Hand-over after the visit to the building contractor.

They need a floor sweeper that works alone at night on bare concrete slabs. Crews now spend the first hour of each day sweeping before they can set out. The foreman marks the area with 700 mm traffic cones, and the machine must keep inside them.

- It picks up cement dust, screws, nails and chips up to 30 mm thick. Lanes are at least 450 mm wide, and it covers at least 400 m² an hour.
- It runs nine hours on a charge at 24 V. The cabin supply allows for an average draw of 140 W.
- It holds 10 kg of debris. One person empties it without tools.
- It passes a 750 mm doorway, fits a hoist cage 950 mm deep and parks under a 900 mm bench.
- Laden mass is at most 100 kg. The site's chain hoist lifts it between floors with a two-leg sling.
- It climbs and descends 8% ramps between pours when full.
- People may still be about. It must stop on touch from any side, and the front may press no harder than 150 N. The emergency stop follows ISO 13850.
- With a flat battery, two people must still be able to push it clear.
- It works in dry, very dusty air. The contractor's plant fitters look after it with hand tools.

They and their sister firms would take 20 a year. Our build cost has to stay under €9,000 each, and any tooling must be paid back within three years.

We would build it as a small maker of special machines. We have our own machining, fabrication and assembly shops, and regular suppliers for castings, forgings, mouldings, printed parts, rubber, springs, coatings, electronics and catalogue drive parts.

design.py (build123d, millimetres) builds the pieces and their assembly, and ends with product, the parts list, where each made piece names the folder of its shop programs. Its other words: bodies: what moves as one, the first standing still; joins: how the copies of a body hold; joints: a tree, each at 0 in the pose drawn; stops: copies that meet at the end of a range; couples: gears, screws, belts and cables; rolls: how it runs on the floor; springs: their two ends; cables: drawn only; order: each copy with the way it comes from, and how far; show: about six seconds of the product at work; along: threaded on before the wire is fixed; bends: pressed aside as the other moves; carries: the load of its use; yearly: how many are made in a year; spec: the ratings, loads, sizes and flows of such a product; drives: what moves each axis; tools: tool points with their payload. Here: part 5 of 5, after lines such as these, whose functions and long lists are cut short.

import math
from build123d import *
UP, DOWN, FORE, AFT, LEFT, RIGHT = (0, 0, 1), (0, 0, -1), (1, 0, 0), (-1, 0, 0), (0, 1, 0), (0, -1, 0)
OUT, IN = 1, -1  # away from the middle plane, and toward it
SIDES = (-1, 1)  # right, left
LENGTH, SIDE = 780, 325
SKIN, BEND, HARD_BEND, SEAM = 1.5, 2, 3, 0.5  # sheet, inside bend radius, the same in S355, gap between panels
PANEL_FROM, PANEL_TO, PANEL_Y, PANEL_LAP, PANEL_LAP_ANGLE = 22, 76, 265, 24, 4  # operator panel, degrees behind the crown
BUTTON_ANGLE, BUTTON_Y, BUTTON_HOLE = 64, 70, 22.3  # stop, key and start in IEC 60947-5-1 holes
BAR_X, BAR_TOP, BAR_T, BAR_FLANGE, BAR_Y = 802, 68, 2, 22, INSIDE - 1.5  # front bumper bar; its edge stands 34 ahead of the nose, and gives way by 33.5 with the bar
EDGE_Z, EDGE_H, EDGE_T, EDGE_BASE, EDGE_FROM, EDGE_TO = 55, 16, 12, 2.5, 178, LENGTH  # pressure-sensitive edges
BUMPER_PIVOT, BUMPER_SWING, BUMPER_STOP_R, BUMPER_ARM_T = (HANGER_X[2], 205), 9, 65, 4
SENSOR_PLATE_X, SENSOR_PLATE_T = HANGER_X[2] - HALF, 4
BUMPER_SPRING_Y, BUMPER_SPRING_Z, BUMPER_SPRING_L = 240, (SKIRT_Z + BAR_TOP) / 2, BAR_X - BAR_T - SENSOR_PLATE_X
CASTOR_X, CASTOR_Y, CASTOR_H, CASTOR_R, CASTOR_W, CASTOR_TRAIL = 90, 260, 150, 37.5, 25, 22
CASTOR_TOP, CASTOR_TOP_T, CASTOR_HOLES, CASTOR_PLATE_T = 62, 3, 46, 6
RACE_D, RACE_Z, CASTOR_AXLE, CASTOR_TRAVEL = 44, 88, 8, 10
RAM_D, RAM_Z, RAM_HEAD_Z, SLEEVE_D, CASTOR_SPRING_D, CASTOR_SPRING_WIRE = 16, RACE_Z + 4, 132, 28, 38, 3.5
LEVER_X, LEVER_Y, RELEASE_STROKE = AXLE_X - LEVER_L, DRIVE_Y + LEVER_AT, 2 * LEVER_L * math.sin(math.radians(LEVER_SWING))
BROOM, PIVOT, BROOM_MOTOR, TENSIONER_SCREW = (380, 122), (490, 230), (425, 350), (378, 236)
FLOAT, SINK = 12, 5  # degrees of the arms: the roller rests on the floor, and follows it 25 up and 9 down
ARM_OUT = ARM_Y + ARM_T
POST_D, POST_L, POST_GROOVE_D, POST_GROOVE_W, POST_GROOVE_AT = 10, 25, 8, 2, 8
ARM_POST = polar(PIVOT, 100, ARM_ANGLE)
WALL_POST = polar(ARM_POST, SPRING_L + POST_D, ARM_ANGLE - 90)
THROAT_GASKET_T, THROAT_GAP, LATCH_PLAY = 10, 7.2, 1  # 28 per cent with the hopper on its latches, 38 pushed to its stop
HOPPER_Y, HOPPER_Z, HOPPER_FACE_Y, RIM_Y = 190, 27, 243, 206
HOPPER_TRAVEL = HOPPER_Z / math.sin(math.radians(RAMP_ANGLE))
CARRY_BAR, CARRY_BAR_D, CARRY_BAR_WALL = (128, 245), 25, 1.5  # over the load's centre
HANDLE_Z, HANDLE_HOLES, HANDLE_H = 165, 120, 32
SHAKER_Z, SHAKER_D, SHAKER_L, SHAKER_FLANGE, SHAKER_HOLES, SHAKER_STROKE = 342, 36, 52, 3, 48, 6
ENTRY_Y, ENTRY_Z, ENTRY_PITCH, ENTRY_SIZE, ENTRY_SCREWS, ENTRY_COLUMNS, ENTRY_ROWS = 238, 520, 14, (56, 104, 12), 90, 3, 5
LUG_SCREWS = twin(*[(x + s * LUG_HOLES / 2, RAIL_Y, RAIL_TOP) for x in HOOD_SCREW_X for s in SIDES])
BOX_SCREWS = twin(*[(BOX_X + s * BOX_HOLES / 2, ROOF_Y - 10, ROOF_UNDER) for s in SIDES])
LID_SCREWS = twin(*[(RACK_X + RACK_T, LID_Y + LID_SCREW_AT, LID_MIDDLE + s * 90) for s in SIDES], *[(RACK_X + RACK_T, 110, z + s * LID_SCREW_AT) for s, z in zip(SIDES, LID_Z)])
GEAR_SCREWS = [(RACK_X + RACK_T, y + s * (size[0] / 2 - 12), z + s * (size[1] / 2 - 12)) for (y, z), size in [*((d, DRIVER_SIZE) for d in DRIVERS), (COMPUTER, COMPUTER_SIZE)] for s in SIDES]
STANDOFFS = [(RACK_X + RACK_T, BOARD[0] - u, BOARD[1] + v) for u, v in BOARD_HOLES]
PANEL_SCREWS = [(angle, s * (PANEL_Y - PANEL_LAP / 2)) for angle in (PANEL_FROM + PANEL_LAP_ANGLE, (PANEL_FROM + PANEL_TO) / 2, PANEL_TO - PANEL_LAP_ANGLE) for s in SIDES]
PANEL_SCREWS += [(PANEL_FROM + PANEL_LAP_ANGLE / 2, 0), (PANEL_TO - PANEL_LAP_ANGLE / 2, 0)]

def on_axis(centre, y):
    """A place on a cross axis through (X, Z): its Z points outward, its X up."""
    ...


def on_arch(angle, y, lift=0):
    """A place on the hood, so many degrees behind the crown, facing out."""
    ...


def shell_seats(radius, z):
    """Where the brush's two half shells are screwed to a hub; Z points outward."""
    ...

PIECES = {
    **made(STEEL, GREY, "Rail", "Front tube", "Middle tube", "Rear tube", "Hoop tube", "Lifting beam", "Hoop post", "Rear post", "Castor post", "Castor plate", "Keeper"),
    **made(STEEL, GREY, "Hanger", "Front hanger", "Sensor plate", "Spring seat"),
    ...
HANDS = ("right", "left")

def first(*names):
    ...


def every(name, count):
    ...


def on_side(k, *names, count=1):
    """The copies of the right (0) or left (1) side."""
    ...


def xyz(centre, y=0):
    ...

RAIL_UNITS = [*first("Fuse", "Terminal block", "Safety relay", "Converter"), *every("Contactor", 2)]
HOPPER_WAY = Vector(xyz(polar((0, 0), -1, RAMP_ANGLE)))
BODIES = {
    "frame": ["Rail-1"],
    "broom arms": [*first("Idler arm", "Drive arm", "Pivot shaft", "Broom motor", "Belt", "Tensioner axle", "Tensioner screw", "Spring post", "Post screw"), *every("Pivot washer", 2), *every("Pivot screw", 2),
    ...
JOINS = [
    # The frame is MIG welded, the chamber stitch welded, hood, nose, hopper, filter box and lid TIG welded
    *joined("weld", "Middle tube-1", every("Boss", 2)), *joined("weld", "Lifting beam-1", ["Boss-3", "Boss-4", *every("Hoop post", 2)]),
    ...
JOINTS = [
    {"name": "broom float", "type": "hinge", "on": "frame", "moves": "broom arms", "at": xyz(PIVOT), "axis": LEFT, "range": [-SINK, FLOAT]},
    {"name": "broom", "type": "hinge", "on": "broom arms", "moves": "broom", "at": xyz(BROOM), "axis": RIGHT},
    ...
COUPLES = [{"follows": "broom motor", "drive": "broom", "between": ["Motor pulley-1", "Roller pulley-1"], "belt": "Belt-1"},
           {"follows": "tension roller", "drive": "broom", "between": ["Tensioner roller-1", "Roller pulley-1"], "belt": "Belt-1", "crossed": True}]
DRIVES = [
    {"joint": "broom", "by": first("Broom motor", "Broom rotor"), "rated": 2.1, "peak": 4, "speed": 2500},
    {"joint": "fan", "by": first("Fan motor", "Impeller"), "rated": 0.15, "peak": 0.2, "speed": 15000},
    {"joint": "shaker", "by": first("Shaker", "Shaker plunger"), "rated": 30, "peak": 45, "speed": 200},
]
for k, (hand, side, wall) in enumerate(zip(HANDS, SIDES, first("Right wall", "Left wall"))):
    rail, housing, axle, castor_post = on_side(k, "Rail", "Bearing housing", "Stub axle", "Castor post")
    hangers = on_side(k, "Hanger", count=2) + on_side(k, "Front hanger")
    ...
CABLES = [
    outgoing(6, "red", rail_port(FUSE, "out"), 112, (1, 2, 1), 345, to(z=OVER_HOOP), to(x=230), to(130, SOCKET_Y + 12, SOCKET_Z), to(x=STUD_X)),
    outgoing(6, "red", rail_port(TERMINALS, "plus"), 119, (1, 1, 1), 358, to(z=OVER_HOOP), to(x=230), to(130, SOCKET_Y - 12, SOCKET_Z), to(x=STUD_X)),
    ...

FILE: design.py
# ---------------------------------------------------------------- order of assembly


def put(copies, way=None, travel=40, **more):
    return {"put": copies if isinstance(copies, list) else [copies], **({"from": way, "travel": travel} if way else {}), **more}


def both(names, way, travel=40, count=1):
    """One step for each side."""
    return [put(on_side(k, *names.split(", "), count=count), [0, way * side, 0], travel) for k, side in enumerate(SIDES)]


def group(name, steps, *way, **more):
    """What is built on the bench, and the step that brings it in."""
    return [{"group": name, "steps": steps}, put(f"@{name}", *way, **more)]


def drive_steps(k, out, back):
    bearings = [[f"Wheel bearing {ring}-{2 * k + n}" for ring in ("inner", "outer")] for n in (1, 2)]
    spacers = on_side(k, "Axle spacer", count=2)
    return [
        put(on_side(k, "Drive bracket")), put(on_side(k, "Bearing housing"), out, 80),
        *group(f"{HANDS[k]} axle", [put(on_side(k, "Stub axle")), put(bearings[0], out, 110), put(spacers[0], out, 100), put(bearings[1], out, 80)], out, 110),
        put(on_side(k, "Circlip"), out, 70), put(spacers[1], out, 70), put(on_side(k, "Shaft seal"), out, 70),
        put(on_side(k, "Gearhead", "Gearhead shaft", "Drive motor", "Drive rotor", "Brake", "Brake lever", "Encoder"), back, 50), put(on_side(k, "Gearhead screw", count=4), out),
        put(on_side(k, "Guard disc"), out, 50), put(on_side(k, "Wheel key"), UP, 70),
    ]


FRAME_STEPS = [
    put("Rail-1"), put(first("Front tube", "Middle tube"), LEFT), put("Rail-2", LEFT), put(every("Rear post", 2), AFT), put("Rear tube-1", UP), put(every("Keeper", 2), AFT),
    put(every("Hoop post", 2), UP), put("Hoop tube-1", AFT), put("Lifting beam-1", UP), put(every("Castor post", 2), DOWN), put(every("Castor plate", 2), DOWN),
    put(every("Hanger", 4) + every("Front hanger", 2), DOWN), put(every("Sensor plate", 2), AFT), put(every("Spring seat", 2), FORE),
    *both("Side edge nut", OUT, count=3), *both("Bumper nut", IN, count=2), put(every("Corner nut", 4), AFT),
    put(every("Boss", 4), UP), put([*every("Drive nut", 8), *every("Shelf nut", 4), *every("Tab nut", 2), *every("Guard nut", 2)], DOWN),
    put([*every("Lug nut", 8), *every("Deck nut", 4)], UP), put(every("Tray nut", 4), path=[[0, 0, 30], [480, 0, 0]]), put([*every("Tray leg nut", 2), *every("Cover switch nut", 2)], FORE),
    put([*every("Rack nut", 4), *every("Plate nut", 4)], AFT), put(every("Cable clip", 4), DOWN), put(every("Cable clip", 7)[4:], path=[[0, 0, 30], [480, 0, 0]]), put(every("Cable clip", 9)[7:], AFT),
]
SHELL_WAY = on_axis(BROOM, 0) * shell_seats(0, 0)[0]
ROLLER_STEPS = [
    put("Roller shaft-1"), put("Cross pin-1", UP, 50), put("Drive hub-1", LEFT, 80), put("Free hub-1", RIGHT, 60), put("Brush-1", UP, 60), put("Brush-2", DOWN, 60),
    put(every("Brush screw", 4)[::2], SHELL_WAY.z_axis.direction, 100), put(every("Brush screw", 4)[1::2], -SHELL_WAY.z_axis.direction, 100),
]
ARM_STEPS = [
    [put(arm), put(on_side(k, "Bearing cup"), [0, side, 0]), put(on_side(k, "Cup screw", count=3), [0, side, 0]), put(on_side(k, "Broom bearing inner", "Broom bearing outer"), [0, -side, 0])]
    for k, (side, arm) in enumerate(zip(SIDES, first("Idler arm", "Drive arm")))
]
BROOM_STEPS = [
    put("Chamber roof-1"), put("Deflector-1", DOWN), put("Chamber back-1", AFT, 240), put("Right wall-1", RIGHT), put("Left wall-1", LEFT), *both("Pivot boss", IN),
    put(every("Roof nut", 4) + every("Box nut", 4), DOWN, 15), put(every("Filter standoff", 2), UP), put(first("Right ramp", "Left ramp"), AFT, 240),
    put(every("Flap nut", 8), AFT, 10), put(every("Hopper switch nut", 2), FORE, 10),
    *both("Side flap nut", IN, count=4), *both("Buffer screw", IN), put("Post nut-1", LEFT), put("Spacer nut-1", RIGHT),
    put("Rear flap-1", FORE), put("Long strip-2", FORE), put(on_side(1, "Flap screw", count=4), FORE), put("Front flap-1", FORE), put("Long strip-1", FORE), put(on_side(0, "Flap screw", count=4), FORE),
    put("Hopper switch-1", AFT), put(every("Hopper switch screw", 2), AFT), put("Throat gasket-1", AFT, 240), put(first("Roof gasket", "Filter gasket"), DOWN, 300),
    put("Pivot shaft-1", LEFT, 540), *both("Pivot bush", OUT), *group("roller", ROLLER_STEPS, DOWN, 260),
    *both("Side flap", OUT), *both("Short strip", OUT), *both("Side flap screw", OUT, count=4), *both("Buffer", OUT), *both("Buffer nut", OUT),
    *group("idler arm", ARM_STEPS[0], RIGHT, 40),
    *group("drive arm", [*ARM_STEPS[1], put(first("Broom motor", "Broom rotor"), RIGHT), put(every("Motor screw", 4), LEFT), put("Motor pulley-1", LEFT), put("Set screw-1", UP, 70)], LEFT, 100),
    *both("Pivot washer", OUT), *both("Pivot screw", OUT), put("Pulley key-1", LEFT), put("Roller pulley-1", LEFT), *both("Roller washer", OUT), *both("Roller screw", OUT),
    # The belt is endless and is laid over its pulleys while the tension roller is off
    put("Belt-1", in_place="wound"), put(first("Tensioner axle", "Tensioner roller"), LEFT), put("Tensioner screw-1", LEFT),
    put(every("Spring post", 2), RIGHT), put(every("Post screw", 2), RIGHT), put("Spring-1", RIGHT),
]
FAN_STEPS = [
    put("Filter box-1"), put(every("Box end", 2), DOWN, 90), put(every("Duct nut", 4), DOWN, 90), put(every("Shaker nut", 2), LEFT, 15),
    *group("shaker", [put(first("Shaker", "Shaker plunger")), put("Comb-1", LEFT), put("Comb pin-1", FORE)], RIGHT, 440), put(every("Shaker screw", 2), RIGHT),
    *group("fan", [put("Fan duct-1"), put(first("Fan motor", "Impeller"), DOWN, 80), put(every("Fan screw", 4), UP)], UP, 40), put(every("Duct screw", 4), UP),
]
RACK_STEPS = [
    put("Rack-1"), put([*every("DIN nut", 2), *every("Lid nut", LID_SCREWS), *every("Standoff", STANDOFFS)], FORE), put("Lid gasket-1", AFT), put("DIN rail-1", AFT), put(every("DIN screw", 2), AFT),
    put(RAIL_UNITS, AFT), put([*every("Motor driver", 3), "Computer-1"], AFT, 140), put(every("Gear screw", GEAR_SCREWS), FORE),
    put("Control board-1", AFT, 140), put(every("Board screw", STANDOFFS), AFT),
    put(every("Cable entry", 2), FORE), put(every("Entry screw", 4), AFT), *[put(every("Entry insert", 2 * ENTRY_COLUMNS)[k::ENTRY_COLUMNS], FORE) for k in range(ENTRY_COLUMNS)],
]
LID_STEPS = [
    put("Rack lid-1"), put("Lid end-1", UP), put("Lid end-2", DOWN), put("Hood plug-1", AFT), put("Plug nut-1", FORE, 160),
]
PANEL_WAY, BUTTON_WAY = (tuple(on_arch(angle, 0).z_axis.direction) for angle in ((PANEL_FROM + PANEL_TO) / 2, BUTTON_ANGLE))
PANEL_SCREW_WAYS = [on_arch(*screw).z_axis.direction for screw in PANEL_SCREWS]
HOOD_STEPS = [
    put("Arch-1"), put("Notch wall-1", DOWN), *both("Cheek", OUT), *[put(nut, -way) for nut, way in zip(every("Panel clinch nut", PANEL_SCREWS), PANEL_SCREW_WAYS)],
    put("Panel tape-1", PANEL_WAY), put(every("Eye grommet", 2), UP),
]
PANEL_STEPS = [put("Operator panel-1"), put("Stop plate-1", BUTTON_WAY), put(first("Stop button", "Key switch", "Start button"), BUTTON_WAY, 50), put(every("Button nut", 3), -Vector(BUTTON_WAY), 50)]
HOPPER_STEPS = [
    put("Hopper tub-1"), put("Hopper front-1", UP), put("Hopper right-1", RIGHT, 60), put("Hopper left-1", LEFT, 60), put("Carry bar-1", UP, 60),
    *both("Hopper guide", OUT, 60), *both("Guide screw", IN, count=2), put("Handle-1", AFT), put(every("Handle screw", 2), FORE),
    *[put(on_side(k, "Latch body", "Latch knob"), AFT) for k in (0, 1)], put(every("Latch nut", 2), FORE),
]
SWITCH_STEPS = [
    put("Switch plate-1"), put("Isolator-1", FORE), put("Isolator nut-1", AFT), put("Sonar-2", AFT, 50), put(first("Release body", "Release handle"), AFT, 60), put(["Sonar nut-2", "Release nut-1"], FORE, 60),
]
BUMPER_STEPS = [
    put("Bumper bar-1"), put(every("Bumper arm", 2), AFT, 70), put(every("Spring seat", 4)[2:], AFT), put(every("Front edge nut", 4), AFT), put("Front edge-1", FORE), put(every("Front edge screw", 4), FORE),
]
NOSE_STEPS = [
    put("Nose-1"), put("Seam nut-2", LEFT), put("Seam nut-4", RIGHT), put("Deck-1", UP), put(every("Bezel nut", 4), DOWN), put("Bezel-1", UP), put(every("Bezel screw", 4), UP), *both("Lamp", OUT),
]
PAST_CHAMBER, BESIDE_HOPPER = [[0, 0, -30], [20, 0, 0], [0, 0, -210]], [[15, 0, 0], [0, 0, -230]]
ORDER = [
    *FRAME_STEPS,
    *group("scanner", [put("Scanner shelf-1"), put("Scanner-1", UP), put(every("Scanner screw", 4), DOWN)], DOWN, 100), put(every("Shelf screw", 4), DOWN),
    *group("broom unit", BROOM_STEPS, DOWN, 420), put(every("Roof bolt", 4), UP, 60), put(every("Tab screw", 2), DOWN),
    put("Guard spacer-1", LEFT), put("Belt guard-1", LEFT, 60), put(every("Guard screw", 2), DOWN), put("Spacer screw-1", LEFT),
    *group("height screws", [put(every("Height screw", 2)), put(every("Lock nut", 2), DOWN, 60)], UP, 60),
    *group("right drive", drive_steps(0, RIGHT, LEFT), path=PAST_CHAMBER), *group("left drive", drive_steps(1, LEFT, RIGHT), path=PAST_CHAMBER), put(every("Drive bolt", 8), DOWN),
    *both("Wheel hub, Tyre", OUT, 100), *both("Wheel washer", OUT), *both("Wheel screw", OUT),
    *[put(on_side(k, "Castor top", "Castor ram", "Castor spring", "Castor fork", "Castor wheel"), DOWN, 160) for k in (0, 1)], put(every("Castor screw", 8), DOWN),
    *group("air unit", FAN_STEPS, UP, 100), put(every("Box screw", BOX_SCREWS), UP),
    *group("socket", [put("Socket plate-1"), put(first("Charge socket", "Sonar"), AFT, 50), put(first("Socket nut", "Sonar nut"), FORE, 50)], AFT, 60),
    *group("isolator", SWITCH_STEPS, AFT, 70), put(every("Plate screw", 4), AFT),
    *group("tray", [put("Battery tray-1"), put(every("Strap nut", 2), DOWN)], UP, 100), put(every("Tray screw", 2), UP), put(every("Tray leg screw", 2), FORE),
    put("Battery-1", UP, 100), *group("strap", [put("Battery strap-1"), put("Battery pad-1", DOWN, 240)], path=[[0, 0, 240], [480, 0, 0]]), put(every("Strap screw", 4), path=[[0, 0, 250], [480, 0, 0]]),
    *group("control gear", RACK_STEPS, path=[[-40, 0, 0], [0, 0, 360]]), put(every("Rack bolt", 4), AFT),
    *group("lid", LID_STEPS, path=[[-140, 0, 0], [0, 0, 360]]), put(every("Lid screw", LID_SCREWS), AFT),
    put("Cover switch-1", FORE), put(every("Cover switch screw", 2), FORE), put(every("Drop sensor", 2), FORE), put(every("Drop screw", 4), FORE),
    put(every("Drop sensor", 4)[2:], path=BESIDE_HOPPER), put(every("Drop screw", 8)[4:], path=BESIDE_HOPPER),
    put(every("Bumper spring", 2), FORE), *group("bumper", BUMPER_STEPS, FORE, 80), *both("Bumper screw", IN, count=2),
    *group("right side", [put("Right panel-1"), put("Seam nut-1", LEFT)], RIGHT, 100), *group("left side", [put("Left panel-1"), put("Seam nut-3", RIGHT)], LEFT, 100),
    *[step for n, side in enumerate((-1, -1, 1, 1), 1) for step in group(f"lug {n}", [put(f"Hood lug-{n}"), put(f"Hood nut-{n}", [0, -side, 0])], UP)], put(every("Lug screw", LUG_SCREWS), UP),
    *group("nose", NOSE_STEPS, UP, 280), put(every("Deck screw", 4), UP),
    *both("Side edge", OUT), *both("Side edge screw", OUT, count=3), *both("Seam screw", OUT, count=2), put(every("Corner edge", 2), AFT), put(every("Corner screw", 4), AFT),
    *group("hood", HOOD_STEPS, UP, 540), *both("Hood screw", OUT, count=2), put(every("Lifting eye", 2), UP),
    *group("controls", PANEL_STEPS, PANEL_WAY, 80), *[put(screw, way) for screw, way in zip(every("Panel screw", PANEL_SCREWS), PANEL_SCREW_WAYS)],
    # The filter goes in last, through the hopper's bay, as it does in service
    put(first("Filter", "Filter pleats"), path=[[0, 0, -80], [-220, 0, 0]]), put(every("Filter strap", 2), DOWN), put(every("Filter screw", 2), DOWN),
    *group("hopper", HOPPER_STEPS, path=[list(HOPPER_WAY * HOPPER_TRAVEL), [-140, 0, 0]]), *[put(every(name, 2), path=BESIDE_HOPPER) for name in ("Latch cam", "Cam washer", "Cam screw")],
]

product = {
    "name": "Site sweeping robot",
    "yearly": 20,
    "pieces": PIECES,
    "bodies": BODIES,
    "joins": JOINS,
    "joints": JOINTS,
    "couples": COUPLES,
    "drives": DRIVES,
    "stops": [
        {"joint": "broom float", "at": -SINK, "between": ["Drive arm-1", "Height screw-2"]},
        {"joint": "broom float", "at": FLOAT, "between": ["Drive arm-1", "Buffer-2"]},
        {"joint": "hopper", "at": -LATCH_PLAY, "between": ["Hopper left-1", "Chamber back-1"]},
        {"joint": "shaker", "at": 0, "between": ["Shaker plunger-1", "Shaker-1"]},
        {"joint": "shaker", "at": SHAKER_STROKE, "between": ["Shaker plunger-1", "Shaker-1"]},
        {"joint": "bumper", "at": 0, "between": ["Bumper arm-1", "Bumper screw-2"]},
        {"joint": "bumper", "at": BUMPER_SWING, "between": ["Bumper arm-1", "Bumper screw-2"]},
        *[{"joint": "brake release", "at": at, "between": first("Release handle", "Release body")} for at in (0, RELEASE_STROKE)],
        *[{"joint": f"{hand} castor travel", "at": at, "between": on_side(k, "Castor ram", "Castor top")} for k, hand in enumerate(HANDS) for at in (0, CASTOR_TRAVEL)],
    ],
    "springs": [
        {"copy": "Spring-1", "from": ["broom arms", xyz(ARM_POST, -ARM_OUT - POST_GROOVE_AT)], "to": ["frame", xyz(WALL_POST, -ARM_OUT - POST_GROOVE_AT)]},
        *[{"copy": copy, "from": ["frame", [SENSOR_PLATE_X, side * BUMPER_SPRING_Y, BUMPER_SPRING_Z]], "to": ["bumper", [BAR_X - BAR_T, side * BUMPER_SPRING_Y, BUMPER_SPRING_Z]]}
          for copy, side in zip(every("Bumper spring", 2), SIDES)],
        *[{"copy": copy, "from": [f"{hand} castor ram", [CASTOR_X, side * CASTOR_Y, RAM_Z]], "to": ["frame", [CASTOR_X, side * CASTOR_Y, CASTOR_H - CASTOR_TOP_T]]}
          for copy, hand, side in zip(every("Castor spring", 2), HANDS, SIDES)],
    ],
    "bends": [["Filter pleats-1", "Comb-1"]],
    "rolls": {"along": FORE, "driven_by": "left wheel", "wheels": [[f"{hand} {joint}", *on_side(k, piece)] for k, hand in enumerate(HANDS) for joint, piece in (("wheel", "Tyre"), ("castor", "Castor wheel"))]},
    "tools": [{"on": "Hopper tub-1", "at": [CARRY_BAR[0], 0, HOPPER_Z + SKIN], "payload_kg": 10}],
    "carries": [{"on": ["Hopper tub-1"], "newtons": 100}],
    "cables": CABLES,
    "order": ORDER,
    "show": [
        {"move": {"left wheel": 240, "right wheel": 240, "broom": 1440, "fan": 2880}, "seconds": 2, "steady": True},
        {"move": {"left wheel": 300, "right wheel": 300, "broom": 1800, "fan": 3600, "broom float": FLOAT, "right swivel": 8, "left swivel": 8}, "seconds": 0.5, "steady": True},
        {"move": {"left wheel": 360, "right wheel": 360, "broom": 2160, "fan": 4320, "broom float": 0, "right swivel": 0, "left swivel": 0}, "seconds": 0.5, "steady": True},
        {"move": {"shaker": SHAKER_STROKE, "left latch": 90, "right latch": 90}, "seconds": 0.5},
        {"move": {"shaker": 0, "hopper": 125}, "seconds": 1.2},
        {"move": {"hopper": 0}, "seconds": 1},
        {"move": {"left latch": 0, "right latch": 0}, "seconds": 0.4},
    ],
    "spec": {"grams": 70000, "size": [BAR_X + EDGE_T + HANDLE_H, 2 * (SIDE + EDGE_T), 815], "volts": 24, "watts": 140, "run_hours": 9},
}
